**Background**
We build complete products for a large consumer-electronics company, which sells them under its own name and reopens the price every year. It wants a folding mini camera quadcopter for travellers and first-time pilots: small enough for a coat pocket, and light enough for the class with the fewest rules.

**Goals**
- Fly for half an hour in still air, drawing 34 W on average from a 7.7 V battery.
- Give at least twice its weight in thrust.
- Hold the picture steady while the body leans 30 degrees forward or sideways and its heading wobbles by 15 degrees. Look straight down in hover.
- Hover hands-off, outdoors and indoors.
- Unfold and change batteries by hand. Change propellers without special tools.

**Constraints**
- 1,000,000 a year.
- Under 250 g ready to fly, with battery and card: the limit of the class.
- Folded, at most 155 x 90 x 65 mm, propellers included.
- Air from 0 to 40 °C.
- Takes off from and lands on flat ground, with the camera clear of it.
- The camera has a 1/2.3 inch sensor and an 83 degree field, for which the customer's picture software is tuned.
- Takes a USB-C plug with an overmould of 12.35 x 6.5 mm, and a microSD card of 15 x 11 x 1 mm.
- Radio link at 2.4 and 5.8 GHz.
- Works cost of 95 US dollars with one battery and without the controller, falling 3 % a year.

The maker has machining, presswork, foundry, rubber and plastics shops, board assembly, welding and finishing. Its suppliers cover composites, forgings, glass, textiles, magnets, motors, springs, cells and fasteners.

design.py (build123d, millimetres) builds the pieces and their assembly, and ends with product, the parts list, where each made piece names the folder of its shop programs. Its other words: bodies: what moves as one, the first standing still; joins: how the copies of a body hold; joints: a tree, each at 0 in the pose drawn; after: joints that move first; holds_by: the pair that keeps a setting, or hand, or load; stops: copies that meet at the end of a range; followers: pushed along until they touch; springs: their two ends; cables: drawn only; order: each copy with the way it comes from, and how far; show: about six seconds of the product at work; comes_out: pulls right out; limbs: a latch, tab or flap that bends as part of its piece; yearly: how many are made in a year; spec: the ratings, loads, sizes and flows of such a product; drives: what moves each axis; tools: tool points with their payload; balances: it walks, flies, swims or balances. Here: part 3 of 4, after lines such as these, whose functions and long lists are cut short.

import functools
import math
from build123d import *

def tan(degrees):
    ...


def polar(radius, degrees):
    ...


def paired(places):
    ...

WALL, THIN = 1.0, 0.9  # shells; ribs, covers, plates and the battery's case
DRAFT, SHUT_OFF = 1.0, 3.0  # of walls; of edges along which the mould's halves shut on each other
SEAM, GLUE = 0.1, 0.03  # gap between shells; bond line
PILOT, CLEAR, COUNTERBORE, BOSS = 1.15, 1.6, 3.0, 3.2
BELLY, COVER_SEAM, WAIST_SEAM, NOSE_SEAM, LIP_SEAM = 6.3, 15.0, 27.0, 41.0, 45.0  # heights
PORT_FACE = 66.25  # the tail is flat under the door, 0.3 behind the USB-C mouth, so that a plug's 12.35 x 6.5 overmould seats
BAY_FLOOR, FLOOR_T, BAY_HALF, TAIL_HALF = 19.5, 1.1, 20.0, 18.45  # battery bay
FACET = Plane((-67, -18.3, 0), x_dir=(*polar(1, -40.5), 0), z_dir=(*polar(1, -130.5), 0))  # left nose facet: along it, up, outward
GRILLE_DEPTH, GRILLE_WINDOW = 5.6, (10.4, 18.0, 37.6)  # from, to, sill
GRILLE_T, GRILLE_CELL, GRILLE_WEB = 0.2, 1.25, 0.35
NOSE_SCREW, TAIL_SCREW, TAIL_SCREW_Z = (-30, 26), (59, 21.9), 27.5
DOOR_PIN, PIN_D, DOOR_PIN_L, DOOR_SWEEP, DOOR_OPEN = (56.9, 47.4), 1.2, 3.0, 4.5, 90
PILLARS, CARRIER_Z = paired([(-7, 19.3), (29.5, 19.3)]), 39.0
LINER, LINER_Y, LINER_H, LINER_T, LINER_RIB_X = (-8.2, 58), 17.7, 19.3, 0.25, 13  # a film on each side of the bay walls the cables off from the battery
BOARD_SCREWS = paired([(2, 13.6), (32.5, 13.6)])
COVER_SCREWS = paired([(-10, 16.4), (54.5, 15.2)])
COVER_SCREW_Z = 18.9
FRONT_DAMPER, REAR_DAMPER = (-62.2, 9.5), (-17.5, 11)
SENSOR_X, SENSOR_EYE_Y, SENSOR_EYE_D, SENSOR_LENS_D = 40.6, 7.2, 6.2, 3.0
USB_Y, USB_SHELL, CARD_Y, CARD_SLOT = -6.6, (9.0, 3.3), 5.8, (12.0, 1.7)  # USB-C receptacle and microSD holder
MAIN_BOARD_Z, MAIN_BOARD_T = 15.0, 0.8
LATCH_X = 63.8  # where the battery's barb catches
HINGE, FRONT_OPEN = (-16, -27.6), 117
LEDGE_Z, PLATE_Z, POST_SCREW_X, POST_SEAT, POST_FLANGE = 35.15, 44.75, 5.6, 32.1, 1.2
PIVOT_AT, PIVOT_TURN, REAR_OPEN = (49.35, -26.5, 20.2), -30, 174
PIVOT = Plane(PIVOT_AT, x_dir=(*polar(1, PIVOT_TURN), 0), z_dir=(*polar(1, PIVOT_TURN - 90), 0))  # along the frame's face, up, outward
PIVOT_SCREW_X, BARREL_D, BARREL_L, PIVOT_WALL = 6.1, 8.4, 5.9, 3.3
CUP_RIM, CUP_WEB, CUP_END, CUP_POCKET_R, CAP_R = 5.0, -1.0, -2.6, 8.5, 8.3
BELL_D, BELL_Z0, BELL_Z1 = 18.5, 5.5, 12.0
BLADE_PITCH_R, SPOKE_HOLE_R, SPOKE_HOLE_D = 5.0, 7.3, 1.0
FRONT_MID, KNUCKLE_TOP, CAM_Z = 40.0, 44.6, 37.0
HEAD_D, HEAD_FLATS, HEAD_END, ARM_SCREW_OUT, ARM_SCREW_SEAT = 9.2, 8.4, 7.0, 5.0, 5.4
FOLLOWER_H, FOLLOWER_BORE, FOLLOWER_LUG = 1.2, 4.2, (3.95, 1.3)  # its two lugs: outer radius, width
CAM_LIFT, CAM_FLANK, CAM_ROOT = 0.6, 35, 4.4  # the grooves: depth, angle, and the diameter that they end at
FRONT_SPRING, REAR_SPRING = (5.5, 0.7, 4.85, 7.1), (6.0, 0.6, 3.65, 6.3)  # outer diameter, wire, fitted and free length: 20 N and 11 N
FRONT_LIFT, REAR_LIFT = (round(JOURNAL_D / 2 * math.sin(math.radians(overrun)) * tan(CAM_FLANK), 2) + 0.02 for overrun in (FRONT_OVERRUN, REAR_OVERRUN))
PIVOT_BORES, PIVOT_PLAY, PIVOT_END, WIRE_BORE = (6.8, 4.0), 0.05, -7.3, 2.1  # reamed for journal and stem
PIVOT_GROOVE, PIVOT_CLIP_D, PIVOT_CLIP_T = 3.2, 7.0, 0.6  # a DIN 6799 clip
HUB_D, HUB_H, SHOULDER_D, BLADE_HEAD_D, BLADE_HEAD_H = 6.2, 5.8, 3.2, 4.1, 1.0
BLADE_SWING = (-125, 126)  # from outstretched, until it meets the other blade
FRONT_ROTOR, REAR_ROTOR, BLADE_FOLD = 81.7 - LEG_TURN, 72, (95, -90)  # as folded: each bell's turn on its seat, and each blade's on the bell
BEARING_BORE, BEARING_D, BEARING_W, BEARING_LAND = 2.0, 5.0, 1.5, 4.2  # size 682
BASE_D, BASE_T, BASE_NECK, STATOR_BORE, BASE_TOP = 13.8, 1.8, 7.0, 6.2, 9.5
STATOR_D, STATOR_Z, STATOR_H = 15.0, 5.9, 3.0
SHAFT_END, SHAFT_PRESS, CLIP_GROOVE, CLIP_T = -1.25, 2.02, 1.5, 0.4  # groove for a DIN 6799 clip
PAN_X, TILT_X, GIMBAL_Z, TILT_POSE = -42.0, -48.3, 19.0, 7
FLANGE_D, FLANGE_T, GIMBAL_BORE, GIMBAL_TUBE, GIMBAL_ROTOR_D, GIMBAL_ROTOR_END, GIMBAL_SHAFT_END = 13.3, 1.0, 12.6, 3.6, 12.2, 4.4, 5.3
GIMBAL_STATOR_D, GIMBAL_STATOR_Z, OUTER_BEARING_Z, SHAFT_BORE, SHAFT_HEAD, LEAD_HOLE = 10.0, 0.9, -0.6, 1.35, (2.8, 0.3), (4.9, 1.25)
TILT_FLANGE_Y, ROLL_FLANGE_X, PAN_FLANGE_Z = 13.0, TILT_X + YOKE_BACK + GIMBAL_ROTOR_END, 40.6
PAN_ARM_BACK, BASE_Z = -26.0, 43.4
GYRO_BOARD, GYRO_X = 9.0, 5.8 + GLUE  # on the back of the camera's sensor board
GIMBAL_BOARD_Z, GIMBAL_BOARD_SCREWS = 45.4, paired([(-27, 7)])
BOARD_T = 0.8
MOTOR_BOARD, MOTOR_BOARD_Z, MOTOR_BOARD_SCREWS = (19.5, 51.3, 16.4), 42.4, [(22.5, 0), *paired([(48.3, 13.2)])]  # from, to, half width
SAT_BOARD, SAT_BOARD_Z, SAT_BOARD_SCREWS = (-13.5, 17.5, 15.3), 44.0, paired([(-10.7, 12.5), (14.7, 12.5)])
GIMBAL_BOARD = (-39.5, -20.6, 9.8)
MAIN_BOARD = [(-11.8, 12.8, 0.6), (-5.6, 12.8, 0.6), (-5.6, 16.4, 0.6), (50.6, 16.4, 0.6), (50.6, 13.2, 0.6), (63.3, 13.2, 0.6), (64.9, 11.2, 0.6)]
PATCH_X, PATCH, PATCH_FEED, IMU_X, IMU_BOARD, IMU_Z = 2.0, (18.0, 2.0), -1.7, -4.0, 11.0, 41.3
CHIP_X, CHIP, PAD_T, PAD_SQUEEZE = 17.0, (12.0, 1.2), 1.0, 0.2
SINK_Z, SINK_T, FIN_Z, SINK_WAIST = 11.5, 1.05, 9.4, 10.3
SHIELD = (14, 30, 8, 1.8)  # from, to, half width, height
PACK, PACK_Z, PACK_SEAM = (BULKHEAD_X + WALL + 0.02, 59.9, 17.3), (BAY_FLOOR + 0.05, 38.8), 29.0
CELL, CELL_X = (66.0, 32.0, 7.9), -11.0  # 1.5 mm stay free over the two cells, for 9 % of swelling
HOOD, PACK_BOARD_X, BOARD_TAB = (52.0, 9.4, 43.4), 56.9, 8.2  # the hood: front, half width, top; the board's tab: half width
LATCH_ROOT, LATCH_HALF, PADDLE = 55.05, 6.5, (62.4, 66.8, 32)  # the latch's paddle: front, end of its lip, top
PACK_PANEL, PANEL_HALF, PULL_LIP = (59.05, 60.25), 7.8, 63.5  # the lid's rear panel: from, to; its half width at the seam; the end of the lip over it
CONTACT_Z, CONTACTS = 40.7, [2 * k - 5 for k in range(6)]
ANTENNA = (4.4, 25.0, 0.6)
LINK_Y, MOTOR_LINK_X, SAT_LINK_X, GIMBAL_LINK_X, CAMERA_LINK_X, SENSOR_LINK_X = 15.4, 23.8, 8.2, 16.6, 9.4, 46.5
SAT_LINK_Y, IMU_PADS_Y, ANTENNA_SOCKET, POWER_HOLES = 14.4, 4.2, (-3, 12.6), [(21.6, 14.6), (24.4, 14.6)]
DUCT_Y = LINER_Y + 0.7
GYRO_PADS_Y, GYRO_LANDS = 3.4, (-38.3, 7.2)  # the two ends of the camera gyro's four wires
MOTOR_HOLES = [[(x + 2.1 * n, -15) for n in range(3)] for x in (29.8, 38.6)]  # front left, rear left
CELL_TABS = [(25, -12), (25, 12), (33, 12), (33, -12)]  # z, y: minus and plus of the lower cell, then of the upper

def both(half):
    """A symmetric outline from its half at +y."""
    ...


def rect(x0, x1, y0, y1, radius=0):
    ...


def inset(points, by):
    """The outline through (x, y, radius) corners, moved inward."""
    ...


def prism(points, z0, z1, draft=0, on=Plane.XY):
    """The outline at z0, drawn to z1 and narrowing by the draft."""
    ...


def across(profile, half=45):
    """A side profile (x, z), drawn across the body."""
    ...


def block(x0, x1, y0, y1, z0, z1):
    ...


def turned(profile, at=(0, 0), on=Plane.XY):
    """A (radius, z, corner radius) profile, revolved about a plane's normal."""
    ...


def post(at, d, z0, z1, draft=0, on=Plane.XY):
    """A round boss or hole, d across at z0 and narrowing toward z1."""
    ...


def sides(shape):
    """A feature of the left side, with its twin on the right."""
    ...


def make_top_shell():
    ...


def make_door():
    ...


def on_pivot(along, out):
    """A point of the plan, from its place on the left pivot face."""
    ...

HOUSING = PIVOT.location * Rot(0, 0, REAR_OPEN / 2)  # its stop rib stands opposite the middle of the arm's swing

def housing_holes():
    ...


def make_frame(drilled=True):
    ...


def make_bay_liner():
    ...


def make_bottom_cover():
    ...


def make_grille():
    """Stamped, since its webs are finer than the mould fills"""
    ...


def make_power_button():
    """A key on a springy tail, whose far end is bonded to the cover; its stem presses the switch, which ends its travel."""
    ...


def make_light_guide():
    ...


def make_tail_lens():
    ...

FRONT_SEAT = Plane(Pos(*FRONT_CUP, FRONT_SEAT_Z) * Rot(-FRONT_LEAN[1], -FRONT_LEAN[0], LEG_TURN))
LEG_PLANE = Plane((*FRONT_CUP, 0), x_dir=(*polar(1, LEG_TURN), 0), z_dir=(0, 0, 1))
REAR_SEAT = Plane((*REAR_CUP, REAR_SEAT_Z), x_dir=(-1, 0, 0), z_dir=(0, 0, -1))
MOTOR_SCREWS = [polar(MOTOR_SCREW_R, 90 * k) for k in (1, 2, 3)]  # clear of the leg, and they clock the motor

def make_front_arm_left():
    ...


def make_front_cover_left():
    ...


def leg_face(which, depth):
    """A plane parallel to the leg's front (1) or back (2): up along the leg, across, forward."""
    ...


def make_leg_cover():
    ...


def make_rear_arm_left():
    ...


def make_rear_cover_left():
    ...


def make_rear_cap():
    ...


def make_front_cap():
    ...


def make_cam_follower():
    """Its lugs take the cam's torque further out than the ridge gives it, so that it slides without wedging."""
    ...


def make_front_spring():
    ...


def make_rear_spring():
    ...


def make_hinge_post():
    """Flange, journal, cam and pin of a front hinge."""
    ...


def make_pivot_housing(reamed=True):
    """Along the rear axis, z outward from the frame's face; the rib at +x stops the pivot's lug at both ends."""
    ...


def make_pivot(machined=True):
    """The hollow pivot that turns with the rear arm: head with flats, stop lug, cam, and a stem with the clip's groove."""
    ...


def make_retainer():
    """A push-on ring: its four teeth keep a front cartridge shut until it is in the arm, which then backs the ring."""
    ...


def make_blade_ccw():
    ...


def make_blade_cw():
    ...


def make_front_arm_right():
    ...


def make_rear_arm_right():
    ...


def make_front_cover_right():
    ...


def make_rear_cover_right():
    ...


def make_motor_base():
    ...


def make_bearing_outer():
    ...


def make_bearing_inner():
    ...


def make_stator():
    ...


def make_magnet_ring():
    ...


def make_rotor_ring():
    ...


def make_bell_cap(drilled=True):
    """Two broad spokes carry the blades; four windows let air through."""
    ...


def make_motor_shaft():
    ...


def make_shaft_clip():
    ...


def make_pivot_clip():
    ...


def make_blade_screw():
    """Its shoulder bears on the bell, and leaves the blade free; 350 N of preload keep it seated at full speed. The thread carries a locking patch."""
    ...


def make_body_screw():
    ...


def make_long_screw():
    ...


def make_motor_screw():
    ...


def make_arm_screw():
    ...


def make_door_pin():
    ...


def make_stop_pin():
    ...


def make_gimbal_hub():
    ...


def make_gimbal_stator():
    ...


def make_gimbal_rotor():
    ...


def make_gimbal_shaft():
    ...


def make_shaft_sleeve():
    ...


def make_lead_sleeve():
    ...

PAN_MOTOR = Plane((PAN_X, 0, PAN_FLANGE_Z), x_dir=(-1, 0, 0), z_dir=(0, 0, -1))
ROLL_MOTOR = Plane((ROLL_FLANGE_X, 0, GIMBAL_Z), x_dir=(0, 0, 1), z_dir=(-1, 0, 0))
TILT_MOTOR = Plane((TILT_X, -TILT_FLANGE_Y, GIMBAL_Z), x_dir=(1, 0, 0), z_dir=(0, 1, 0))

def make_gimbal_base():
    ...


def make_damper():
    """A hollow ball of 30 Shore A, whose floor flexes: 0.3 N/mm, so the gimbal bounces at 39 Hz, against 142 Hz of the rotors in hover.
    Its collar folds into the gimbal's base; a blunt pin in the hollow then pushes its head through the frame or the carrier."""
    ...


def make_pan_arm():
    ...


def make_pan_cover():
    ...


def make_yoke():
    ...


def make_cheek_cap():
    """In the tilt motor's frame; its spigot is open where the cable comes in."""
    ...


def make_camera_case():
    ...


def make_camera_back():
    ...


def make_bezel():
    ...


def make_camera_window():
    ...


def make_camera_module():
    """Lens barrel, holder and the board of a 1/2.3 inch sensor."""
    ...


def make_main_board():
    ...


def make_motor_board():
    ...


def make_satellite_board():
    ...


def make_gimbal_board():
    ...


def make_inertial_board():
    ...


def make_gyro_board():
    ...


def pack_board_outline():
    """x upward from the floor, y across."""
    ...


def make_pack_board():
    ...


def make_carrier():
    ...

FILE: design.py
def make_inertial_mount():
    """A soft frame; the board lies on a ledge inside it."""
    square = lambda half, r: rect(-half, half, -half, half, r)
    floor = CARRIER_Z + THIN + GLUE
    with BuildPart() as mount:
        add(prism(square(IMU_BOARD / 2 + 1.2, 2), floor, IMU_Z + BOARD_T))
        add([prism(square(IMU_BOARD / 2, 1), IMU_Z, IMU_Z + 2), prism(square(IMU_BOARD / 2 - 1, 1), floor - 1, IMU_Z + 2)], mode=Mode.SUBTRACT)
    return mount.part


def make_patch_antenna():
    side, high = PATCH
    with BuildPart() as patch:
        add(prism(rect(-side / 2, side / 2, -side / 2, side / 2, 1.5), 0, high))
        add([block(1.8 - side / 2, side / 2 - 1.8, 1.8 - side / 2, side / 2 - 1.8, high, high + 0.05), post((PATCH_FEED, 0), 2, high, high + 0.4, 30)])
    return patch.part


def make_processor():
    with BuildPart() as chip:
        Box(CHIP[0], CHIP[0], CHIP[1], align=(Align.CENTER, Align.CENTER, Align.MAX))
    return chip.part


def make_thermal_pad():
    with BuildPart() as pad:
        Box(CHIP[0] - 1, CHIP[0] - 1, PAD_T, align=(Align.CENTER, Align.CENTER, Align.MAX))
    return pad.part


def make_radio_shield():
    x0, x1, half, high = SHIELD
    with BuildPart() as can:
        add(prism(rect(x0, x1, -half, half, 0.4), 0, high))
        add(prism(rect(x0 + 0.2, x1 - 0.2, 0.2 - half, half - 0.2, 0.2), 0, high - 0.2), mode=Mode.SUBTRACT)
    return can.part


def make_usb_socket():
    """Its feet hold the shell off the board, and so clear of the frame."""
    (wide, high), end = USB_SHELL, PORT_FACE - 0.3
    middle = MAIN_BOARD_Z - 0.05 - high / 2
    shell = lambda by: rect(USB_Y - wide / 2 + by, USB_Y + wide / 2 - by, MAIN_BOARD_Z - high + by, MAIN_BOARD_Z - 0.1 - by, 1.3 - by)
    with BuildPart() as socket:
        add(prism(shell(0), end - 7.3, end, on=Plane.YZ))
        add(prism(shell(0.3), end - 6.4, end + 1, on=Plane.YZ), mode=Mode.SUBTRACT)
        add(block(end - 6.5, end - 0.8, USB_Y - 3.3, USB_Y + 3.3, middle - 0.35, middle + 0.35))
        add(block(end - 7, end - 1.5, USB_Y - 3, USB_Y + 3, MAIN_BOARD_Z - 0.2, MAIN_BOARD_Z))
    return socket.part


def make_card_holder():
    """The card's end lies just inside the tail, over the notch for the nail."""
    (wide, high), end = CARD_SLOT, MAIN_BOARD[-1][0]
    low = MAIN_BOARD_Z - high
    with BuildPart() as holder:
        add(block(end - 14.2, end, CARD_Y - wide / 2, CARD_Y + wide / 2, low, MAIN_BOARD_Z))
        add(block(end - 13.8, end + 1, CARD_Y - 5.6, CARD_Y + 5.6, low + 0.25, low + 1.35), mode=Mode.SUBTRACT)
    return holder.part


def make_heat_sink():
    (x0, y), (x1, _) = BOARD_SCREWS[1], BOARD_SCREWS[-1]
    top = SINK_Z + SINK_T
    with BuildPart() as sink:
        add(prism(both([(x0 - 3, y + 3, 2.9), (x0 + 3, y + 3, 2.9), (x0 + 3, SINK_WAIST, 1), (x1 - 3, SINK_WAIST, 1), (x1 - 3, y + 3, 2.9), (x1 + 3, y + 3, 2.9)]), top, SINK_Z, 2))
        add(prism(rect(CHIP_X - CHIP[0] / 2, CHIP_X + CHIP[0] / 2, -CHIP[0] / 2, CHIP[0] / 2, 1), top, MAIN_BOARD_Z - CHIP[1] - PAD_T + PAD_SQUEEZE, 5))
        add([prism(rect(x0 - 2, x1 + 2, 3.1 * k - 0.6, 3.1 * k + 0.6, 0.55), SINK_Z, FIN_Z, 2) for k in range(-3, 4)])
        add([post(at, 5.7, top, MAIN_BOARD_Z, 4) for at in BOARD_SCREWS])
        add([post(at, COUNTERBORE + 0.3, SINK_Z - 0.1, MAIN_BOARD_Z - 1.05, 4) for at in BOARD_SCREWS] + [post(at, CLEAR + 0.2, SINK_Z, MAIN_BOARD_Z + 1) for at in BOARD_SCREWS], mode=Mode.SUBTRACT)
    return sink.part

def make_downward_sensor():
    floor = BELLY + WALL + GLUE
    with BuildPart() as sensor:
        add(prism(rect(SENSOR_X - 3.7, SENSOR_X + 4.2, -11.5, 11.5, 1), floor, floor + 4.2))
        eye = lambda d: [(0, BELLY + 0.5), (d / 4, BELLY + 0.6), (d / 2 - 0.4, BELLY), (d / 2, BELLY), (d / 2, floor + 1), (0, floor + 1)]
        add([turned(eye(d), (SENSOR_X, y)) for d, y in ((SENSOR_EYE_D, -SENSOR_EYE_Y), (SENSOR_LENS_D, 0), (SENSOR_EYE_D, SENSOR_EYE_Y))])
    return sensor.part


def make_antenna():
    wide, long, thick = ANTENNA
    with BuildPart() as strip:
        add(block(0, long, -wide / 2, wide / 2, 0, thick))
    return strip.part


def pack_half(end, wall=0.0):
    """Tray or lid, from the seam to its floor or roof."""
    x0, x1, half = PACK
    way = math.copysign(1, end - PACK_SEAM)
    solid = prism(inset(rect(x0, x1, -half, half, 1.8), wall), PACK_SEAM - way * wall, end - way * wall, DRAFT / 2)
    return solid.fillet(1.5 - wall, solid.edges().group_by(Axis.Z)[-(way > 0)])


def tapered(half, low, widest, high):
    """Seen from the tail: an outline that narrows up and down from its widest line, where the mould parts."""
    right = [(half - abs(z - widest) * tan(SHUT_OFF), z) for z in (low, widest, high)]
    return prism([*right, *((-y, z) for y, z in reversed(right))], LATCH_ROOT - 3, 99, on=Plane.YZ)


def latch_plan():
    return tapered(LATCH_HALF, PACK_Z[0] - 1, PACK_Z[0], PADDLE[2] + 1)


def latch_notch():
    """Through the tray's floor and rear wall; the lid's panel closes it."""
    half = PANEL_HALF + 0.1
    return tapered(half, PACK_Z[0], PACK_SEAM, PACK_SEAM + 1) & prism(rect(LATCH_ROOT, 99, -20, 20), PACK_Z[0], PACK_SEAM + 1, -DRAFT / 2)


def make_pack_tray():
    """The latch's barb lifts when its paddle is pressed, or its lip is pinched toward the lid's."""
    (x0, x1, half), floor, wall, (front, end, top) = PACK, PACK_Z[0], THIN + 0.05, PADDLE
    barb = [(LATCH_X - 2, floor), (LATCH_X - 0.5, floor - 0.65), (LATCH_X - 0.05, floor - 0.65), (LATCH_X - 0.05, floor)]
    paddle = [(front + 1.55, top - 1.2, 0.5), (end - 1.3, top - 1.2), (end - 1.05, top - 1.8), (end - 0.1, top - 1.8, 0.3), (end, top, 0.5), (front + 0.15, top, 0.6), (front, floor + wall, 0.5)]
    with BuildPart() as tray:
        add(pack_half(floor))
        add([pack_half(floor + wall - THIN, THIN), latch_notch()], mode=Mode.SUBTRACT)
        add(across([(LATCH_ROOT - 1, floor), *barb, *paddle, (LATCH_ROOT - 1, floor + wall)]) & latch_plan())
        add([prism(rect(PACK_BOARD_X + BOARD_T + GLUE, x1 - 0.5, y - 0.55, y + 0.55), floor + 0.5, PACK_SEAM - 0.5, DRAFT / 2) for y in (-8.6, 8.6)])
        add([block(PACK_BOARD_X - 0.5, x1 - 1.4, y - 0.5, y + 0.5, floor + 0.5, pack_board_outline()[0][0]) for y in (-8.6, 8.6)])
    return tray.part


def pack_hood(wall=0.0):
    front, half, top = HOOD
    mouth = [(front + (z - CONTACT_Z) * tan(SHUT_OFF), z) for z in (30, 50)]
    return prism(rect(front - 1, PACK[1] - 0.1 - wall, wall - half, half - wall), PACK_Z[1] - 1.5, top - wall, DRAFT / 2) & across([*mouth, (70, 50), (70, 30)])


def panel_plan():
    return tapered(PANEL_HALF, PACK_Z[0], PACK_SEAM, HOOD[2] + 1)


def pack_panel(end=PACK_PANEL[1]):
    """Closes the tray over the latch, and stops its travel."""
    return prism(rect(PACK_PANEL[0] - 0.2, end + 0.1, -10, 10), HOOD[2], PACK_Z[0] + 1.7, DRAFT / 2) & panel_plan()


def make_pack_lid():
    (_, half, top), back = HOOD, PACK_BOARD_X + BOARD_T
    lip = [(PACK[1] - 0.8, top - 1.1), (PULL_LIP, top - 1.1, 0.3), (PULL_LIP - 0.05, top + 0.8, 0.4), (PULL_LIP - 1.1, top + 0.8, 0.3), (PULL_LIP - 1.3, top), (PACK[1] - 0.8, top)]
    with BuildPart() as lid:
        add([pack_half(PACK_Z[1]), pack_hood()])
        add([pack_half(PACK_Z[1], THIN), pack_hood(THIN)], mode=Mode.SUBTRACT)
        add([pack_panel(), across(lip) & panel_plan()])
        cheek = lambda x0, x1: prism(rect(x0, x1, 0.5 - half, 1.3 - BOARD_TAB), top - 0.5, PACK_Z[1] - THIN, DRAFT / 2)
        add([*sides(cheek(PACK_BOARD_X - 1.2, PACK_BOARD_X - 0.1)), *sides(cheek(back + 0.1, PACK[1] - 0.6))])  # the board's tab stands between these ribs, which take the plug's push and pull
        lug = lambda out: rect(CELL_X + CELL[0] + 0.3, PACK_BOARD_X - 0.1, THIN - PACK[2] + out, 2.3 - PACK[2])
        add([*sides(prism(lug(-0.3), PACK_Z[1] - 0.5, PACK_SEAM, DRAFT / 2)), *sides(prism(lug(0.1), PACK_SEAM + 1, PACK_SEAM - 4, DRAFT / 2))])  # lugs locate it for welding
    return lid.part


def make_cell():
    long, wide, thick = CELL
    with BuildPart() as cell:
        add(prism(rect(-wide / 2, wide / 2, 0, thick, 1.5), 0, long, on=Plane.YZ))
    return cell.part


def make_pack_socket():
    with BuildPart() as socket:
        add(block(HOOD[0] + 0.15, PACK_BOARD_X, -6.6, 6.6, CONTACT_Z - 1.7, CONTACT_Z + 1.3))
        add([block(MOTOR_BOARD[1], PACK_BOARD_X - 1, y - 0.2, y + 0.2, CONTACT_Z - 0.9, CONTACT_Z + 0.9) for y in CONTACTS], mode=Mode.SUBTRACT)
    return socket.part


def make_pack_plug():
    end = MOTOR_BOARD[1]
    with BuildPart() as plug:
        add(block(end - 5, end, -6.6, 6.6, CONTACT_Z - 1.3, MOTOR_BOARD_Z))
        add([block(end, PACK_BOARD_X - 1.3, y - 0.2, y + 0.2, CONTACT_Z - 0.8, CONTACT_Z + 0.8) for y in CONTACTS])
    return plug.part


# ---------------------------------------------------------------- where things stand
def flipped(v):
    return Vector(v.X, -v.Y, v.Z)


def pair(place):
    """A place on the left, and its twin on the right."""
    on = place if isinstance(place, Plane) else Plane(place)
    return [on.location, Plane(flipped(on.origin), x_dir=flipped(on.x_dir), z_dir=flipped(on.z_dir)).location]


def pairs(*places):
    return [twin for place in places for twin in pair(place)]


def sheet_pair(on, thick):
    """A flat piece's place on the left, and its place on the right, where it shows its other face."""
    return [on.location, Plane(flipped(on.offset(thick).origin), x_dir=flipped(on.x_dir), z_dir=-flipped(on.z_dir)).location]


def downward(places, z):
    return [Pos(x, y, z) for x, y in places]


def upward(places, z):
    return [Pos(x, y, z) * Rot(180, 0, 0) for x, y in places]


HOME, TURN_OVER = Location(), Rot(180, 0, 0)
FRONT_ARM = Pos(*HINGE, 0)
FRONT_DETENT = FRONT_ARM * Pos(0, 0, CAM_Z + FRONT_LIFT) * Rot(0, 0, FRONT_OPEN / 2)
REAR_DETENT = HOUSING * TURN_OVER * Pos(0, 0, REAR_LIFT)
LEFT_SEATS = [FRONT_ARM * FRONT_SEAT.location, REAR_SEAT.location]
LEFT_BELLS = [seat * Rot(0, 0, turn) for seat, turn in zip(LEFT_SEATS, (FRONT_ROTOR, REAR_ROTOR))]
LEFT_BLADES = [[bell * Rot(0, 0, 180 * k) * Pos(BLADE_PITCH_R, 0, BELL_Z1) * Rot(0, 0, fold) for k, fold in enumerate(BLADE_FOLD)] for bell in LEFT_BELLS]
SEATS, BELLS = pairs(*LEFT_SEATS), pairs(*LEFT_BELLS)  # front left, front right, rear left, rear right
BLADES = [[pair(blade)[side] for blade in blades] for blades in LEFT_BLADES for side in (0, 1)]
CLOCKWISE = (0, 3)
GIMBAL_MOTORS = [PAN_MOTOR.location, ROLL_MOTOR.location, *pair(TILT_MOTOR)]  # pan, roll, tilt, and the idle side of the tilt axis
CABLE_SHAFTS = (0, 1, 3)  # the shafts that cables run through
CAMERA_AT = Pos(TILT_X, 0, GIMBAL_Z) * Rot(0, TILT_POSE, 0)
BEARINGS = [seat * Pos(0, 0, z) for seat in SEATS for z in (0, BASE_TOP - BEARING_W)] + [motor * Pos(0, 0, z) for motor in GIMBAL_MOTORS for z in (OUTER_BEARING_Z, GIMBAL_TUBE - BEARING_W)]
GYRO_AT = CAMERA_AT * Plane((GYRO_X, 0, 0), x_dir=(0, 0, -1), z_dir=(1, 0, 0)).location
GRILLE = FACET.offset(GLUE - GRILLE_DEPTH)
ANTENNA_AT = FRONT_ARM * leg_face(2, -1.3) * Pos(4, 0, GLUE)
PACK_BOARD = Plane((PACK_BOARD_X + BOARD_T, 0, 0), x_dir=(0, 0, 1), z_dir=(-1, 0, 0))
LINER_AT = Plane((0, LINER_T - LINER_Y, BAY_FLOOR + 0.05), x_dir=(1, 0, 0), z_dir=(0, -1, -tan(DRAFT / 2)))
ARM_SCREWS = pairs(*downward([on_pivot(0, ARM_SCREW_OUT)], PIVOT_AT[2] + ARM_SCREW_SEAT), *upward([on_pivot(0, ARM_SCREW_OUT)], PIVOT_AT[2] - ARM_SCREW_SEAT))
SCREWS = {  # the 4 mm body screws, by what they hold
    "post": pairs(*upward([(HINGE[0] + way * POST_SCREW_X, HINGE[1]) for way in (-1, 1)], POST_SEAT - POST_FLANGE)),
    "housing": [place * Pos(0, 0, THIN) for place in housing_holes()],
    "cover": downward(COVER_SCREWS, COVER_SCREW_Z),
    "carrier": downward(PILLARS, CARRIER_Z + THIN),
    "motor board": downward(MOTOR_BOARD_SCREWS, MOTOR_BOARD_Z + BOARD_T),
    "satellite board": downward(SAT_BOARD_SCREWS, SAT_BOARD_Z + BOARD_T),
    "gimbal board": downward(GIMBAL_BOARD_SCREWS, GIMBAL_BOARD_Z + BOARD_T),
    "top shell": upward(paired([NOSE_SCREW]), NOSE_SEAM - WALL) + upward(paired([TAIL_SCREW]), TAIL_SCREW_Z - WALL),
}


def copies(make, places):
    piece = make()
    return [piece.moved(place) for place in places]


if __name__ == "__main__":
    assembly = Compound(children=[
        HOME * make_frame(),  # Frame-1
        HOME * make_top_shell(),  # Top shell-1
        HOME * make_bottom_cover(),  # Bottom cover-1
        HOME * make_door(),  # Battery door-1
        *copies(make_door_pin, pair(Plane((DOOR_PIN[0], -19.4, DOOR_PIN[1]), x_dir=(1, 0, 0), z_dir=(0, 1, 0)))),  # Door pin
        *copies(make_grille, sheet_pair(GRILLE, GRILLE_T)),  # Nose grille
        *copies(make_bay_liner, sheet_pair(LINER_AT, LINER_T)),  # Bay liner
        HOME * make_power_button(),  # Power button-1
        HOME * make_light_guide(),  # Light guide-1
        HOME * make_tail_lens(),  # Tail lens-1
        HOME * make_downward_sensor(),  # Downward sensor-1
        Pos(0, 0, MAIN_BOARD_Z) * make_main_board(),  # Main board-1
        Pos(CHIP_X, 0, MAIN_BOARD_Z) * make_processor(),  # Processor-1
        Pos(CHIP_X, 0, MAIN_BOARD_Z - CHIP[1]) * make_thermal_pad(),  # Thermal pad-1
        Pos(0, 0, MAIN_BOARD_Z + MAIN_BOARD_T) * make_radio_shield(),  # Radio shield-1
        HOME * make_usb_socket(),  # USB socket-1
        HOME * make_card_holder(),  # Card holder-1
        HOME * make_heat_sink(),  # Heat sink-1
        HOME * make_carrier(),  # Board carrier-1
        Pos(0, 0, MOTOR_BOARD_Z) * make_motor_board(),  # Motor board-1
        HOME * make_pack_plug(),  # Battery plug-1
        Pos(0, 0, SAT_BOARD_Z) * make_satellite_board(),  # Satellite board-1
        Pos(PATCH_X, 0, SAT_BOARD_Z + BOARD_T) * make_patch_antenna(),  # Patch antenna-1
        Pos(IMU_X, 0, 0) * make_inertial_mount(),  # Inertial mount-1
        Pos(IMU_X, 0, IMU_Z) * make_inertial_board(),  # Inertial board-1
        HOME * make_pack_tray(),  # Battery tray-1
        HOME * make_pack_lid(),  # Battery lid-1
        *copies(make_cell, [Pos(CELL_X, 0, PACK_Z[0] + THIN + 0.08 + k * (CELL[2] + GLUE)) for k in range(2)]),  # Cell
        PACK_BOARD.location * make_pack_board(),  # Battery board-1
        HOME * make_pack_socket(),  # Battery socket-1
        pair(FRONT_ARM)[0] * make_front_arm_left(),  # Left front arm-1
        pair(FRONT_ARM)[1] * make_front_arm_right(),  # Right front arm-1
        pair(FRONT_ARM)[0] * make_front_cover_left(),  # Left front cover-1
        pair(FRONT_ARM)[1] * make_front_cover_right(),  # Right front cover-1
        *copies(make_leg_cover, pair(FRONT_ARM * leg_face(1, THIN + 0.1))),  # Leg cover
        *copies(make_antenna, pair(ANTENNA_AT)),  # Antenna
        *copies(make_front_cap, SEATS[:2]),  # Front cap
        *copies(make_hinge_post, pair(FRONT_ARM)),  # Hinge post
        HOME * make_rear_arm_left(),  # Left rear arm-1
        HOME * make_rear_arm_right(),  # Right rear arm-1
        HOME * make_rear_cover_left(),  # Left rear cover-1
        HOME * make_rear_cover_right(),  # Right rear cover-1
        *copies(make_rear_cap, SEATS[2:]),  # Rear cap
        *copies(make_pivot_housing, pair(HOUSING)),  # Pivot housing
        *copies(make_pivot, pair(PIVOT)),  # Pivot
        *copies(make_pivot_clip, pair(PIVOT.location * Pos(0, 0, -BARREL_L - PIVOT_CLIP_T - 0.02) * Rot(0, 0, 180))),  # Pivot clip
        *copies(make_arm_screw, ARM_SCREWS),  # Arm screw
        *copies(make_retainer, pair(FRONT_DETENT * Pos(0, 0, FOLLOWER_H + FRONT_SPRING[2]))),  # Retainer
        *copies(make_cam_follower, pairs(FRONT_DETENT, REAR_DETENT)),  # Cam follower
        *copies(make_front_spring, pair(FRONT_DETENT * Pos(0, 0, FOLLOWER_H))),  # Front spring
        *copies(make_rear_spring, pair(REAR_DETENT * Pos(0, 0, FOLLOWER_H))),  # Rear spring
        *copies(make_motor_base, SEATS),  # Motor base
        *copies(make_stator, SEATS),  # Stator
        *copies(make_bearing_outer, BEARINGS),  # Bearing outer ring
        *copies(make_bearing_inner, BEARINGS),  # Bearing inner ring
        *copies(make_bell_cap, BELLS),  # Bell cap
        *copies(make_rotor_ring, BELLS),  # Rotor ring
        *copies(make_magnet_ring, BELLS),  # Magnet ring
        *copies(make_motor_shaft, BELLS),  # Motor shaft
        *copies(make_shaft_clip, [bell * Pos(0, 0, -CLIP_T - 0.03) for bell in BELLS]),  # Shaft clip
        *copies(make_motor_screw, [seat * place for seat in SEATS for place in upward(MOTOR_SCREWS, CUP_WEB)]),  # Motor screw
        *copies(make_blade_cw, [blade for k in CLOCKWISE for blade in BLADES[k]]),  # Clockwise blade
        *copies(make_blade_ccw, [blade for k in range(4) if k not in CLOCKWISE for blade in BLADES[k]]),  # Anticlockwise blade
        *copies(make_blade_screw, [blade for blades in BLADES for blade in blades]),  # Blade screw
        HOME * make_gimbal_base(),  # Gimbal base-1
        Pos(0, 0, GIMBAL_BOARD_Z) * make_gimbal_board(),  # Gimbal board-1
        *copies(make_damper, downward(paired([FRONT_DAMPER, REAR_DAMPER]), CARRIER_Z)),  # Damper
        HOME * make_pan_arm(),  # Pan arm-1
        HOME * make_pan_cover(),  # Pan cover-1
        HOME * make_yoke(),  # Roll yoke-1
        *copies(make_cheek_cap, GIMBAL_MOTORS[2:]),  # Cheek cap
        *copies(make_gimbal_hub, GIMBAL_MOTORS),  # Gimbal hub
        *copies(make_gimbal_shaft, GIMBAL_MOTORS),  # Gimbal shaft
        *copies(make_shaft_sleeve, [GIMBAL_MOTORS[k] for k in CABLE_SHAFTS]),  # Shaft sleeve
        *copies(make_lead_sleeve, [motor * Pos(LEAD_HOLE[0], 0, 0) for motor in GIMBAL_MOTORS[:3]]),  # Lead sleeve
        GIMBAL_MOTORS[3] * Pos(LEAD_HOLE[0], 0, -FLANGE_T) * make_stop_pin(),  # Stop pin-1
        *copies(make_gimbal_stator, GIMBAL_MOTORS[:3]),  # Gimbal stator
        *copies(make_gimbal_rotor, GIMBAL_MOTORS[:3]),  # Gimbal rotor
        CAMERA_AT * make_camera_case(),  # Camera case-1
        CAMERA_AT * make_camera_back(),  # Camera back-1
        CAMERA_AT * make_camera_module(),  # Camera module-1
        GYRO_AT * make_gyro_board(),  # Gyro board-1
        CAMERA_AT * make_bezel(),  # Bezel-1
        CAMERA_AT * make_camera_window(),  # Camera window-1
        *copies(make_body_screw, [place for places in SCREWS.values() for place in places]),  # Body screw
        *copies(make_long_screw, upward(BOARD_SCREWS, MAIN_BOARD_Z - 1.05)),  # Long screw
    ])

# ---------------------------------------------------------------- the product
GREY, DARK, BLACK = "#c9cacb plastic", "#555658 plastic", "#1e1e20 plastic"
SHELL, NYLON = "PC-ABS", "PA6-GF30"  # the PC-ABS is a light grade of 1.14 g/cm³
PROPELLER_MOTOR = "frameless brushless motor 1503, 9 slots and 12 magnets, 2600 KV, 7.7 V 25 W"
GIMBAL_MOTOR = "frameless brushless gimbal motor 1002, 9 slots and 12 magnets, two Hall sensors, 7.7 V 1 W"
CORNERS = ("front left", "front right", "rear left", "rear right")
ARMS = ("Left front arm-1", "Right front arm-1", "Left rear arm-1", "Right rear arm-1")
COVERS = ("Left front cover-1", "Right front cover-1", "Left rear cover-1", "Right rear cover-1")
CAPS = ("Front cap-1", "Front cap-2", "Rear cap-1", "Rear cap-2")
CAMS = ("Hinge post-1", "Hinge post-2", "Pivot-1", "Pivot-2")
SPRINGS = ("Front spring-1", "Front spring-2", "Rear spring-1", "Rear spring-2")
GIMBAL_AXES, GIMBAL_STATORS, GIMBAL_ROTORS = ("pan", "roll", "tilt"), ("Gimbal base-1", "Pan arm-1", "Roll yoke-1", "Roll yoke-1"), ("Pan arm-1", "Roll yoke-1", "Camera case-1")
DETENTS = pairs(FRONT_DETENT, REAR_DETENT)
UP, DOWN, AHEAD, BEHIND = (0, 0, 1), (0, 0, -1), (-1, 0, 0), (1, 0, 0)


def made(name, material, finish, **words):
    return {name: {"folder": name.lower().replace(" ", "_"), "material": material, "finish": finish, **words}}


def bought(name, what, material, finish, grams, **words):
    return {name: {"bought": what, "material": material, "finish": finish, "grams": grams, **words}}


def thread(male, d, pitch, z0, z1, at=(0, 0)):
    return {"male": male, "d": d, "pitch": pitch, "from": [*at, z0], "to": [*at, z1]}


def spot(place, x=0, y=0, z=0):
    return [round(v, 3) for v in (place * Pos(x, y, z)).position]


def way(place, x=0, y=0, z=1):
    return [round(v, 5) for v in ((place * Pos(x, y, z)).position - place.position).normalized()]


def nth(name, k, each=1):
    """The copies of a piece that belong to the k-th motor, hinge or side."""
    return [f"{name}-{k * each + n + 1}" for n in range(each)]


def screws(use):
    before = sum(len(places) for places in list(SCREWS.values())[:list(SCREWS).index(use)])
    return [f"Body screw-{before + n + 1}" for n in range(len(SCREWS[use]))]


def arm_screws(side):
    """The upper and the lower one."""
    return nth("Arm screw", 0, 4)[side::2]


def blades(k):
    return nth("Clockwise blade" if k in CLOCKWISE else "Anticlockwise blade", k // 2, 2)


def put(what, towards=None, travel=None, **words):
    return {"put": [what] if isinstance(what, str) else what, **({"from": towards, "travel": travel} if towards else {}), **words}


def rotor_copies(k):
    return [name for piece in ("Bell cap", "Rotor ring", "Magnet ring", "Motor shaft", "Shaft clip") for name in nth(piece, k)] + nth("Bearing inner ring", k, 2)


def arm_copies(k):
    own = nth("Leg cover", k) + nth("Antenna", k) if k < 2 else [CAMS[k], *nth("Pivot clip", k - 2), *arm_screws(k - 2)]
    return [ARMS[k], COVERS[k], CAPS[k], *nth("Motor base", k), *nth("Stator", k), *nth("Bearing outer ring", k, 2), *nth("Motor screw", k, 3), *own]


def shaft_sleeve(k):
    return nth("Shaft sleeve", CABLE_SHAFTS.index(k)) if k in CABLE_SHAFTS else []


def in_lead_hole(k):
    return f"Lead sleeve-{k + 1}" if k < 3 else "Stop pin-1"


def stator_side(k):
    return nth("Gimbal hub", k) + nth("Bearing outer ring", k + 4, 2) + [in_lead_hole(k)] + nth("Gimbal stator", k) * (k < 3)


def rotor_side(k):
    return nth("Gimbal shaft", k) + nth("Bearing inner ring", k + 4, 2) + shaft_sleeve(k) + nth("Gimbal rotor", k) * (k < 3)


def bearing_steps(k, place):
    rings = zip(nth("Bearing outer ring", k, 2), nth("Bearing inner ring", k, 2))
    return [put(list(both_rings), way(place, z=side), 6) for both_rings, side in zip(rings, (-1, 1))]


def arm_group(k):
    """A motor is built and screwed into its arm, and the arm is closed."""
    up, down, n, inward = way(SEATS[k]), way(SEATS[k], z=-1), k + 1, (0, 1 - 2 * (k % 2), 0)
    bell = [put(f"Bell cap-{n}"), put(f"Motor shaft-{n}", up, 16), put(f"Rotor ring-{n}", down, 16), put(f"Magnet ring-{n}", down, 14)]
    motor = [put(f"Motor base-{n}"), *bearing_steps(k, SEATS[k]), put(f"Stator-{n}", up, 8), {"group": f"bell {n}", "steps": bell}, put(f"@bell {n}", up, 14), put(f"Shaft clip-{n}", way(BELLS[k], -1, 0, 0), 12)]
    steps = [put(ARMS[k])]
    if k < 2:  # the antenna comes first, since its lead lies under the motor
        forward = way(pair(FRONT_ARM * LEG_PLANE.location)[k], -1, 0, -0.1)
        steps += [put(f"Antenna-{n}", forward, 90), put(f"Leg cover-{n}", forward, 90)]
    steps += [{"group": f"motor {n}", "steps": motor}, put(f"@motor {n}", up, 14), put(nth("Motor screw", k, 3), down, 42), put(CAPS[k], path=[[4 * v for v in down], [0, -25 * inward[1], 0]]), put(COVERS[k], inward, 8)]
    return {"group": f"arm {n}", "steps": steps}


def front_fold_steps(side):
    """The arm slides into its slot, and the closed cartridge comes up through the ledge."""
    n = side + 1
    cartridge = [put(CAMS[side]), put(f"Cam follower-{n}", UP, 12), put(SPRINGS[side], UP, 12), put(f"Retainer-{n}", UP, 6)]
    return [arm_group(side), put(f"@arm {n}", (0, 2 * side - 1, 0), 25), {"group": f"cartridge {n}", "steps": cartridge}, put(f"@cartridge {n}", DOWN, 45), put(screws("post")[side::2], DOWN, 35)]


def rear_cartridge_steps(side):
    n, out = side + 1, way(pair(PIVOT)[side])
    cartridge = [put(f"Pivot housing-{n}"), put(SPRINGS[side + 2], out, 10), put(f"Cam follower-{n + 2}", out, 8), put(CAMS[side + 2], out, 12), put(f"Pivot clip-{n}", way(pair(PIVOT)[side], 1, 0, 0), 8)]
    return [{"group": f"cartridge {n + 2}", "steps": cartridge}, put(f"@cartridge {n + 2}", out, 30), put(screws("housing")[side::2], out, 30)]


def rear_arm_steps(side):
    upper, lower = arm_screws(side)
    return [arm_group(side + 2), put(f"@arm {side + 3}", way(pair(PIVOT)[side]), 30), put(upper, UP, 8), put(lower, DOWN, 12)]


def gimbal_motor_steps(k):
    """A gimbal motor is built, and goes through the link that holds its stator into the next one."""
    place, n = GIMBAL_MOTORS[k], k + 1
    steps = [put(f"Gimbal hub-{n}"), *bearing_steps(k + 4, place), put(f"Gimbal shaft-{n}", way(place, z=-1), 8)]
    steps += [put(name, way(place), 8) for name in (in_lead_hole(k), *shaft_sleeve(k), *(f"Gimbal stator-{n}", f"Gimbal rotor-{n}") * (k < 3))]
    return [{"group": f"gimbal motor {n}", "steps": steps}, put(f"@gimbal motor {n}", way(place, z=-1), 14)]


def opened(k):
    """The folds of the corners k, which must be open before a joint can move freely."""
    return {f"{CORNERS[c]} fold": FRONT_OPEN if c < 2 else REAR_OPEN for c in k}


def corner_joints(k):
    name, hand = CORNERS[k], 1 - 2 * (k % 2)
    at, axis = (spot(pair(FRONT_ARM)[k], z=FRONT_MID), [0, 0, -hand]) if k < 2 else (spot(pair(PIVOT)[k - 2]), way(pair(PIVOT)[k - 2], z=hand))
    fold = {"name": f"{name} fold", "type": "hinge", "on": "frame", "moves": f"{name} arm", "at": at, "axis": axis, "range": [0, FRONT_OPEN if k < 2 else REAR_OPEN],
            "holds_by": [f"Cam follower-{k + 1}", CAMS[k]], **({"after": opened([k - 2]), "lifted": True} if k > 1 else {})}
    detent = {"name": f"{name} detent", "type": "slide", "on": f"{name} arm" if k < 2 else "frame", "moves": f"{name} follower", "at": spot(DETENTS[k]), "axis": way(DETENTS[k]), "range": [0, CAM_LIFT - (FRONT_LIFT if k < 2 else REAR_LIFT)]}
    rotor = {"name": f"{name} rotor", "type": "hinge", "on": f"{name} arm", "moves": f"{name} bell", "at": spot(SEATS[k], z=BASE_TOP / 2), "axis": way(SEATS[k]), "after": opened(range(4))}
    swings = [{"name": f"{name} blade {n + 1}", "type": "hinge", "on": f"{name} bell", "moves": f"{name} blade {n + 1}", "at": spot(BLADES[k][n], z=HUB_H / 2), "axis": way(SEATS[k], z=hand),
               "range": [end - BLADE_FOLD[n] for end in BLADE_SWING], "after": {**opened(range(4)), f"{name} blade {2 - n}": -BLADE_FOLD[1 - n]}, "holds_by": "load"} for n in range(2)]
    return [fold, detent, rotor, *swings]


def corner_joins(k):
    n, base, cap = k + 1, f"Motor base-{k + 1}", f"Bell cap-{k + 1}"
    # Covers and caps are bonded with a soft adhesive, and are prised off to change a motor.
    joins = [[COVERS[k], ARMS[k], "glue"], [CAPS[k], ARMS[k], "glue"], [f"Stator-{n}", base, "glue"], [f"Motor shaft-{n}", cap, "press"], [f"Rotor ring-{n}", cap, "glue"],
             [f"Magnet ring-{n}", f"Rotor ring-{n}", "glue"], [f"Shaft clip-{n}", f"Motor shaft-{n}", "snap"]]
    joins += [[ring, base, "press"] for ring in nth("Bearing outer ring", k, 2)] + [[ring, f"Motor shaft-{n}", "press"] for ring in nth("Bearing inner ring", k, 2)]
    return joins + ([[f"Leg cover-{n}", ARMS[k], "glue"], [f"Antenna-{n}", ARMS[k], "glue"], [f"Retainer-{n}", CAMS[k], "press"]] if k < 2 else [[f"Pivot clip-{n - 2}", CAMS[k], "snap"]])


def gimbal_joins(k):
    hub, shaft, n = f"Gimbal hub-{k + 1}", f"Gimbal shaft-{k + 1}", k + 1
    joins = [[hub, GIMBAL_STATORS[k], "glue"], *([ring, hub, "press"] for ring in nth("Bearing outer ring", k + 4, 2)), *([ring, shaft, "press"] for ring in nth("Bearing inner ring", k + 4, 2))]
    joins += [[in_lead_hole(k), hub, "glue"], *([sleeve, shaft, "glue"] for sleeve in shaft_sleeve(k))]
    return joins + ([[f"Gimbal stator-{n}", hub, "glue"], [f"Gimbal rotor-{n}", shaft, "press"], [f"Gimbal rotor-{n}", GIMBAL_ROTORS[k], "glue"]] if k < 3 else [[shaft, "Camera case-1", "glue"]])


UNCAUGHT, LATCH_SWING = {"left door catch": 7, "right door catch": 7}, 7.5
SPREAD = {f"{name} blade {n + 1}": -fold for name in CORNERS for n, fold in enumerate(BLADE_FOLD)}
SPIN = lambda turns: {f"{name} rotor": 360 * turns * (-1 if k in CLOCKWISE else 1) for k, name in enumerate(CORNERS)}


def run(place, *points):
    return [spot(place, *point) for point in points]


def cable(d, colour, side, *runs):
    """From (body, points) runs, which are given on the left side."""
    return {"d": d, "finish": f"{colour} rubber", "through": [[body, [x, y * (1 - 2 * side), z]] for body, points in runs for x, y, z in points]}


def flat(d, colour, side, body, points, along=(1, 0, 0), half=0.6):
    """A flat cable, by its outer cores; the signal cores between them aren't drawn"""
    return [cable(d, colour, side, (body, [tuple(Vector(p) + Vector(along) * edge) for p in points])) for edge in (-half, half)]


def strand(points, radius, turn):
    """One wire of a bundle that is laid along these points."""
    spots, laid, out = [Vector(p) for p in points], [], None
    for k, p in enumerate(spots):
        along = (spots[min(k + 1, len(spots) - 1)] - spots[max(k - 1, 0)]).normalized()
        out = out or Vector(UP).rotate(Axis((0, 0, 0), along), turn)
        out = (out - along * out.dot(along)).normalized()
        laid.append([round(v, 2) for v in p + out * radius])
    return laid

def arm_cables(k):
    """Three motor leads (AWG 26 in FEP, 1 A in hover), and in a front arm the antenna's coaxial lead, all in a braided sleeve where they pass the knuckle.
    Red, white and black on U, V and W turn a motor clockwise; the other two have red and black exchanged. U is the front hole on the left, the rear one on the right."""
    rear, side, arm, top = k // 2, k % 2, f"{CORNERS[k]} arm", MOTOR_BOARD_Z + BOARD_T
    seat, hand = LEFT_SEATS[rear], 1 - 2 * side
    holes = MOTOR_HOLES[rear][::hand if k in CLOCKWISE else -hand]
    if rear:
        inside = [(-9.8, -28.6, 16.6), (-8, -28.5, 16.8), (-5, -28.2, 17.5), (3, -27.5, 20.2), (16, -27.5, 20.6), (31, -27, 20.2), *run(PIVOT.location, (-8.5, 0, 8.2), (-5.4, 0, 9.5), (-2.4, 0, 9.7), (-0.6, 0, 8.9), (0, 0, 7), (0, 0, 4))]
        body = [*run(PIVOT.location, (0, 0, -3), (0, 0, PIVOT_END - 0.2)), (54.4, -18.9, 20.6), (55.4, -19.1, 22.5), (55, -19.6, 26), (51.5, -20.2, 29.5), (42, -19.9, 30.4), (38.2, -19.1, 33.5), (37.5, -18.95, 38), (38, -18.9, 42.5)]
    else:
        inside = run(FRONT_ARM, (60.2, -0.4, 42.4), (56, 0, 42.2), (45, 0, 42.6), (34, -1.2, 42.8), (25, -1.2, 42), (17, 1, 41.8), (12.5, 2.4, 41.8))
        slack = [(-2.5, -19.3, 34), (-1.5, -19.3, 31.4), (0.9, -19.3, 30.4), (3.3, -19.3, 31.4), (4.3, -19.3, 34), (4.5, -19.4, 40.5)]  # behind the liner; the opening arm draws 15 mm out of this loop
        body = [(-6.9, -24.3, 41.8), (-8.3, -21.8, 41.8), (-7, -19.5, 41.9), (-4.4, -19.3, 42), (-2.7, -19.3, 40.2), *slack, (7, -19.6, 43.2), (17, -19.6, 44), (26, -19, 45.2)]
    cables = [] if rear else [cable(2.1, "black", side, (arm, inside[-2:]), ("frame", body[:6]))]
    for n, colour in enumerate(("red", "white", "black", "grey")[:4 - rear]):
        wire = strand(inside + body, *((0.47, 120 * n) if rear else (0.58, 90 * n + 45)))
        in_arm, in_body = wire[:len(inside)], wire[len(inside):]
        if n < 3:
            x, y = holes[n]
            coil = run(seat, (-4.7, 1.8 * (n - 1) * hand - 1.4 * rear, STATOR_Z - 0.7), (-6.6, 1.2 * (n - 1) * hand - 1.6 * rear, 3.7))
            cables.append(cable(0.8, colour, side, (arm, coil + in_arm), ("frame", [*in_body, (x, y - 1.9, top + 2.3), (x, y, top + 0.2)])))
        else:
            x, y = ANTENNA_SOCKET
            leg = run(ANTENNA_AT, (ANTENNA[1] - 1, 0, ANTENNA[2] + 0.3)) + run(FRONT_ARM * LEG_PLANE.location, (10.5, 0, 36), (10.5, 0, 42), (9.8, 0, 43.7), (7.4, 0, 44.1))
            cup = run(seat, *((*polar(6.6, turn), BASE_T + 1) for turn in (-30, -70, -110, -150)))
            loop = [(-1, -19, 27.8), (3.4, -19.5, 27.6), (8.4, -19.75, 27.5), (10.6, -19.75, 25.1), (8.4, -19.7, 22.7), (3.4, -19.4, 22.4), (-1, -18.8, 22)]  # the coaxial lead's own slack
            drop = [(-3, -19, 30), *loop, (x, -18.6, 19.6), (x, -18.2, 15.4), (x, -16.6, 13.4), (x, -y, MAIN_BOARD_Z - 1.6)]
            cables.append(cable(0.8, colour, side, (arm, leg + cup + in_arm), ("frame", in_body[:6] + drop)))
    return cables


def down_to_main(x, y=DUCT_Y):
    """Behind the bay's liner, through its floor and round the main board's edge, to a socket on the underside."""
    return [(x, -y, 38), (x, -y, 19.5), (x, 0.2 - y, 16), (x, 1.3 - y, MAIN_BOARD_Z - 0.7), (x, -LINK_Y, MAIN_BOARD_Z - 0.5)]


def round_yoke():
    """In the yoke's groove, round its left corner, and under the cheek cap."""
    return [(x, y, GIMBAL_Z) for x, y in ((-34.7, -10.8), (-35.05, -12.2), (-36.1, -13.25), (-37.5, -13.6), (-40.6, -13.8), (-41.1, -14.1), (-41.6, -14.35))]


def motor_leads():
    """Each gimbal motor has a lead of seven AWG 40 cores. Those of roll and tilt run outside the shafts, with a slack loop at each axis that they pass."""
    z, top, back, lead = GIMBAL_Z, GIMBAL_BOARD_Z + BOARD_T + 0.5, ROLL_FLANGE_X + FLANGE_T, LEAD_HOLE[0]
    mouth, under = GIMBAL_BOARD[0] + 0.9, GIMBAL_BOARD_Z - 0.55
    base = lambda y: [(mouth, y, top), (mouth - 1.5, y, top - 0.3), (mouth - 1.8, y, under + 0.5), (mouth - 0.8, y, under), (-28, y, under), (-25.6, y, under - 1.3), (-21.5, y, 41), (-18.4, y, 36), (-18, y, 29)]
    loop = lambda y: [(-20.2, y, 26.4), (-22.4, y, 29), (-22.9, y, 32.4), (-24.2, y, 33.65), (PAN_ARM_BACK, y, 33.65)]
    return [
        cable(0.66, "black", 0, ("frame", [(mouth, -1.5, top), (PAN_X - 1, -2.2, top), (PAN_X - 4.2, -1, 45.8), (PAN_X - lead, 0, 44), (PAN_X - lead, 0, PAN_FLANGE_Z - 0.4)])),
        cable(0.66, "black", 0, ("frame", base(-3.3)), ("pan arm", [*loop(-2.6), (-27.2, -2.4, 32.4), (-26.9, -1.2, 27), (-26.8, -0.3, z + lead + 0.7), (back, 0, z + lead), (ROLL_FLANGE_X - 0.4, 0, z + lead)])),
        cable(0.66, "black", 0, ("frame", base(-2.5)), ("pan arm", [*loop(-1.7), (-31.5, -1.7, 33.65), (-34, -3, 33.2), (-34.7, -7.5, 31.8)]),
              ("yoke", [(-34.7, -10.4, 29), (-34.7, -8.8, 26), (-34.7, -8.2, 21.5), (-34.7, -9.5, z + 0.3), *round_yoke(),
                        (TILT_X + lead + 0.5, -14.3, z), (TILT_X + lead, -13.8, z), (TILT_X + lead, 0.4 - TILT_FLANGE_Y, z)])),
    ]


def camera_leads():
    """Sixteen micro-coaxial wires of 0.22, laid in fours, fill 1.06 of the shaft sleeves' 1.2, and lie side by side under the cheek cap.
    Twelve go from the image sensor to the main board, and four from the camera's gyro to the gimbal board."""
    z, back, (x, y) = GIMBAL_Z, ROLL_FLANGE_X + FLANGE_T, GYRO_LANDS
    body = [*down_to_main(CAMERA_LINK_X, DUCT_Y + 0.3)[::-1], (CAMERA_LINK_X - 1.5, -18.3, 42.5), (3, -17.5, 46.2), (-8, -15.6, 47.2), (-19, -7, 48), (-30, -1.5, 48), (PAN_X + 3, -0.3, 47.9)]
    base = [(PAN_X + 0.8, 0, 47), (PAN_X, 0, 44.8), (PAN_X, 0, PAN_FLANGE_Z + 1)]
    arm = [(PAN_X, 0, 35), (PAN_X + 1.4, -0.2, 33.7), (-36, -0.6, 33.6), (-30, -0.7, 33.6), (-27.6, -1, 32.6), (-26.85, -1.2, 30), (-26.85, -1.2, 24), (-26.7, -0.5, z + 2), (-26.9, 0, z + 0.5), (back, 0, z)]
    yoke = [(-34.2, 0, z), (-34.65, -0.6, z), (-34.7, -2.5, z), *round_yoke(), (-44, -14.4, z), (TILT_X + 1.4, -14.4, z), (TILT_X + 0.15, -14.3, z), (TILT_X, -13.6, z), (TILT_X, -12, z)]
    camera, spread = run(CAMERA_AT, (0, -7.6, 0), (0.9, -6.8, 0), (2.5, -6.8, 0)), range(2, 12)
    cables = []
    for n in range(4):
        wire = iter(strand(body + base + arm + yoke + camera, 0.31, 90 * n + 45))
        in_body, in_base, in_arm, in_yoke, in_camera = ([next(wire) for _ in part] for part in (body, base, arm, yoke, camera))
        in_yoke = [(*p[:2], z + 0.45 * (n - 1.5)) if k in spread else laid for k, (p, laid) in enumerate(zip(yoke, in_yoke))]
        start = in_body if n else [(x, -y, GIMBAL_BOARD_Z + BOARD_T + 0.2), (x - 1.6, 3 - y, 47.6)]
        end = run(CAMERA_AT, (5.3, -6.2, 0.5 * (n - 2))) if n else run(CAMERA_AT, (5.9, -6.6, 0), (6.7, -6.1, 0), (GYRO_X + BOARD_T + 0.5, -5, 0), (GYRO_X + BOARD_T + 0.2, -GYRO_PADS_Y, 0))
        cables.append(cable(0.44, "grey", 1, ("frame", start + in_base), ("pan arm", in_arm), ("yoke", in_yoke), ("camera", in_camera + end)))
    return cables


def board_cables():
    """No flat cable is twisted: each core keeps its x from socket to socket, or its y in the downward sensor's. The gimbal's is a flexible circuit that turns a corner in its own plane."""
    motor, sat, imu, main = MOTOR_BOARD_Z + BOARD_T, SAT_BOARD_Z + BOARD_T, IMU_Z + BOARD_T, MAIN_BOARD_Z + MAIN_BOARD_T
    gimbal = [(GIMBAL_BOARD[1] - 0.9, 0, 46.7, 90), (-17.5, -1, 46.7, 60), (-13, -10.5, 46.6, 40), (-8, -12.3, 46.6, 90), (12, -12.3, 46.4, 85), (15.8, -13.8, 46.1, 40), (GIMBAL_LINK_X, -16.8, 45, 0), (GIMBAL_LINK_X, -18.2, 42.5, 0)]
    fold = [(SENSOR_X + 4.2, 0, 9), (52.5, 0, 8.4), (54, 0, 9.5), (52.5, 0, 10.6), (48.6, 0, 10.8), (48, 0, 12.2), (48.8, 0, 13.6), (48, 0, MAIN_BOARD_Z - 0.5)]  # 25 mm, to plug it with the cover off
    return [
        *(cable(1.0, colour, 1, ("frame", [(x, -y, motor + 0.3), (x, -y - 2.4, motor + 0.9), (x, -18.7, motor - 2), (x, -18.7, 30), (x, -18.5, 19.5), (x, -17.5, 17.5), (x, -y, main + 0.4)]))
          for (x, y), colour in zip(POWER_HOLES, ("red", "black"))),
        *flat(0.3, "white", 0, "frame", [(MOTOR_LINK_X, -LINK_Y, motor + 0.5), (MOTOR_LINK_X, -17.4, motor + 0.2), (MOTOR_LINK_X, -DUCT_Y, motor - 2), *down_to_main(MOTOR_LINK_X)], half=2.75),
        *flat(0.3, "white", 0, "frame", [(SAT_LINK_X, -SAT_LINK_Y, sat + 0.5), (SAT_LINK_X, -16.8, sat + 0.1), (SAT_LINK_X, -18.1, sat - 2.5), *down_to_main(SAT_LINK_X)], half=1.25),
        *(cable(0.3, "white", 1, ("frame", [Vector(x, y, z) + Vector(polar(edge, turn)) for x, y, z, turn in gimbal] + down_to_main(GIMBAL_LINK_X + edge))) for edge in (-1.25, 1.25)),
        *flat(0.2, "black", 1, "frame", [(IMU_X, -SAT_LINK_Y, sat + 0.5), (IMU_X, -15.8, sat + 0.3), (IMU_X, -16.3, sat - 0.8), (IMU_X, -15.2, sat - 1.9), (IMU_X, -8, imu + 0.5), (IMU_X, -IMU_PADS_Y, imu + 0.1)]),
        *flat(0.2, "black", 0, "frame", [*fold, (SENSOR_LINK_X, 0, MAIN_BOARD_Z - 0.5)], (0, 1, 0), 1.25),
        *(cable(1.6, colour, 0, ("battery", [(CELL_X + CELL[0], y, z), (PACK_BOARD_X, y, z)])) for (z, y), colour in zip(CELL_TABS, ("black", "blue", "blue", "red"))),
    ]


product = {
    "name": "Folding mini camera quadcopter",
    "yearly": 1000000,
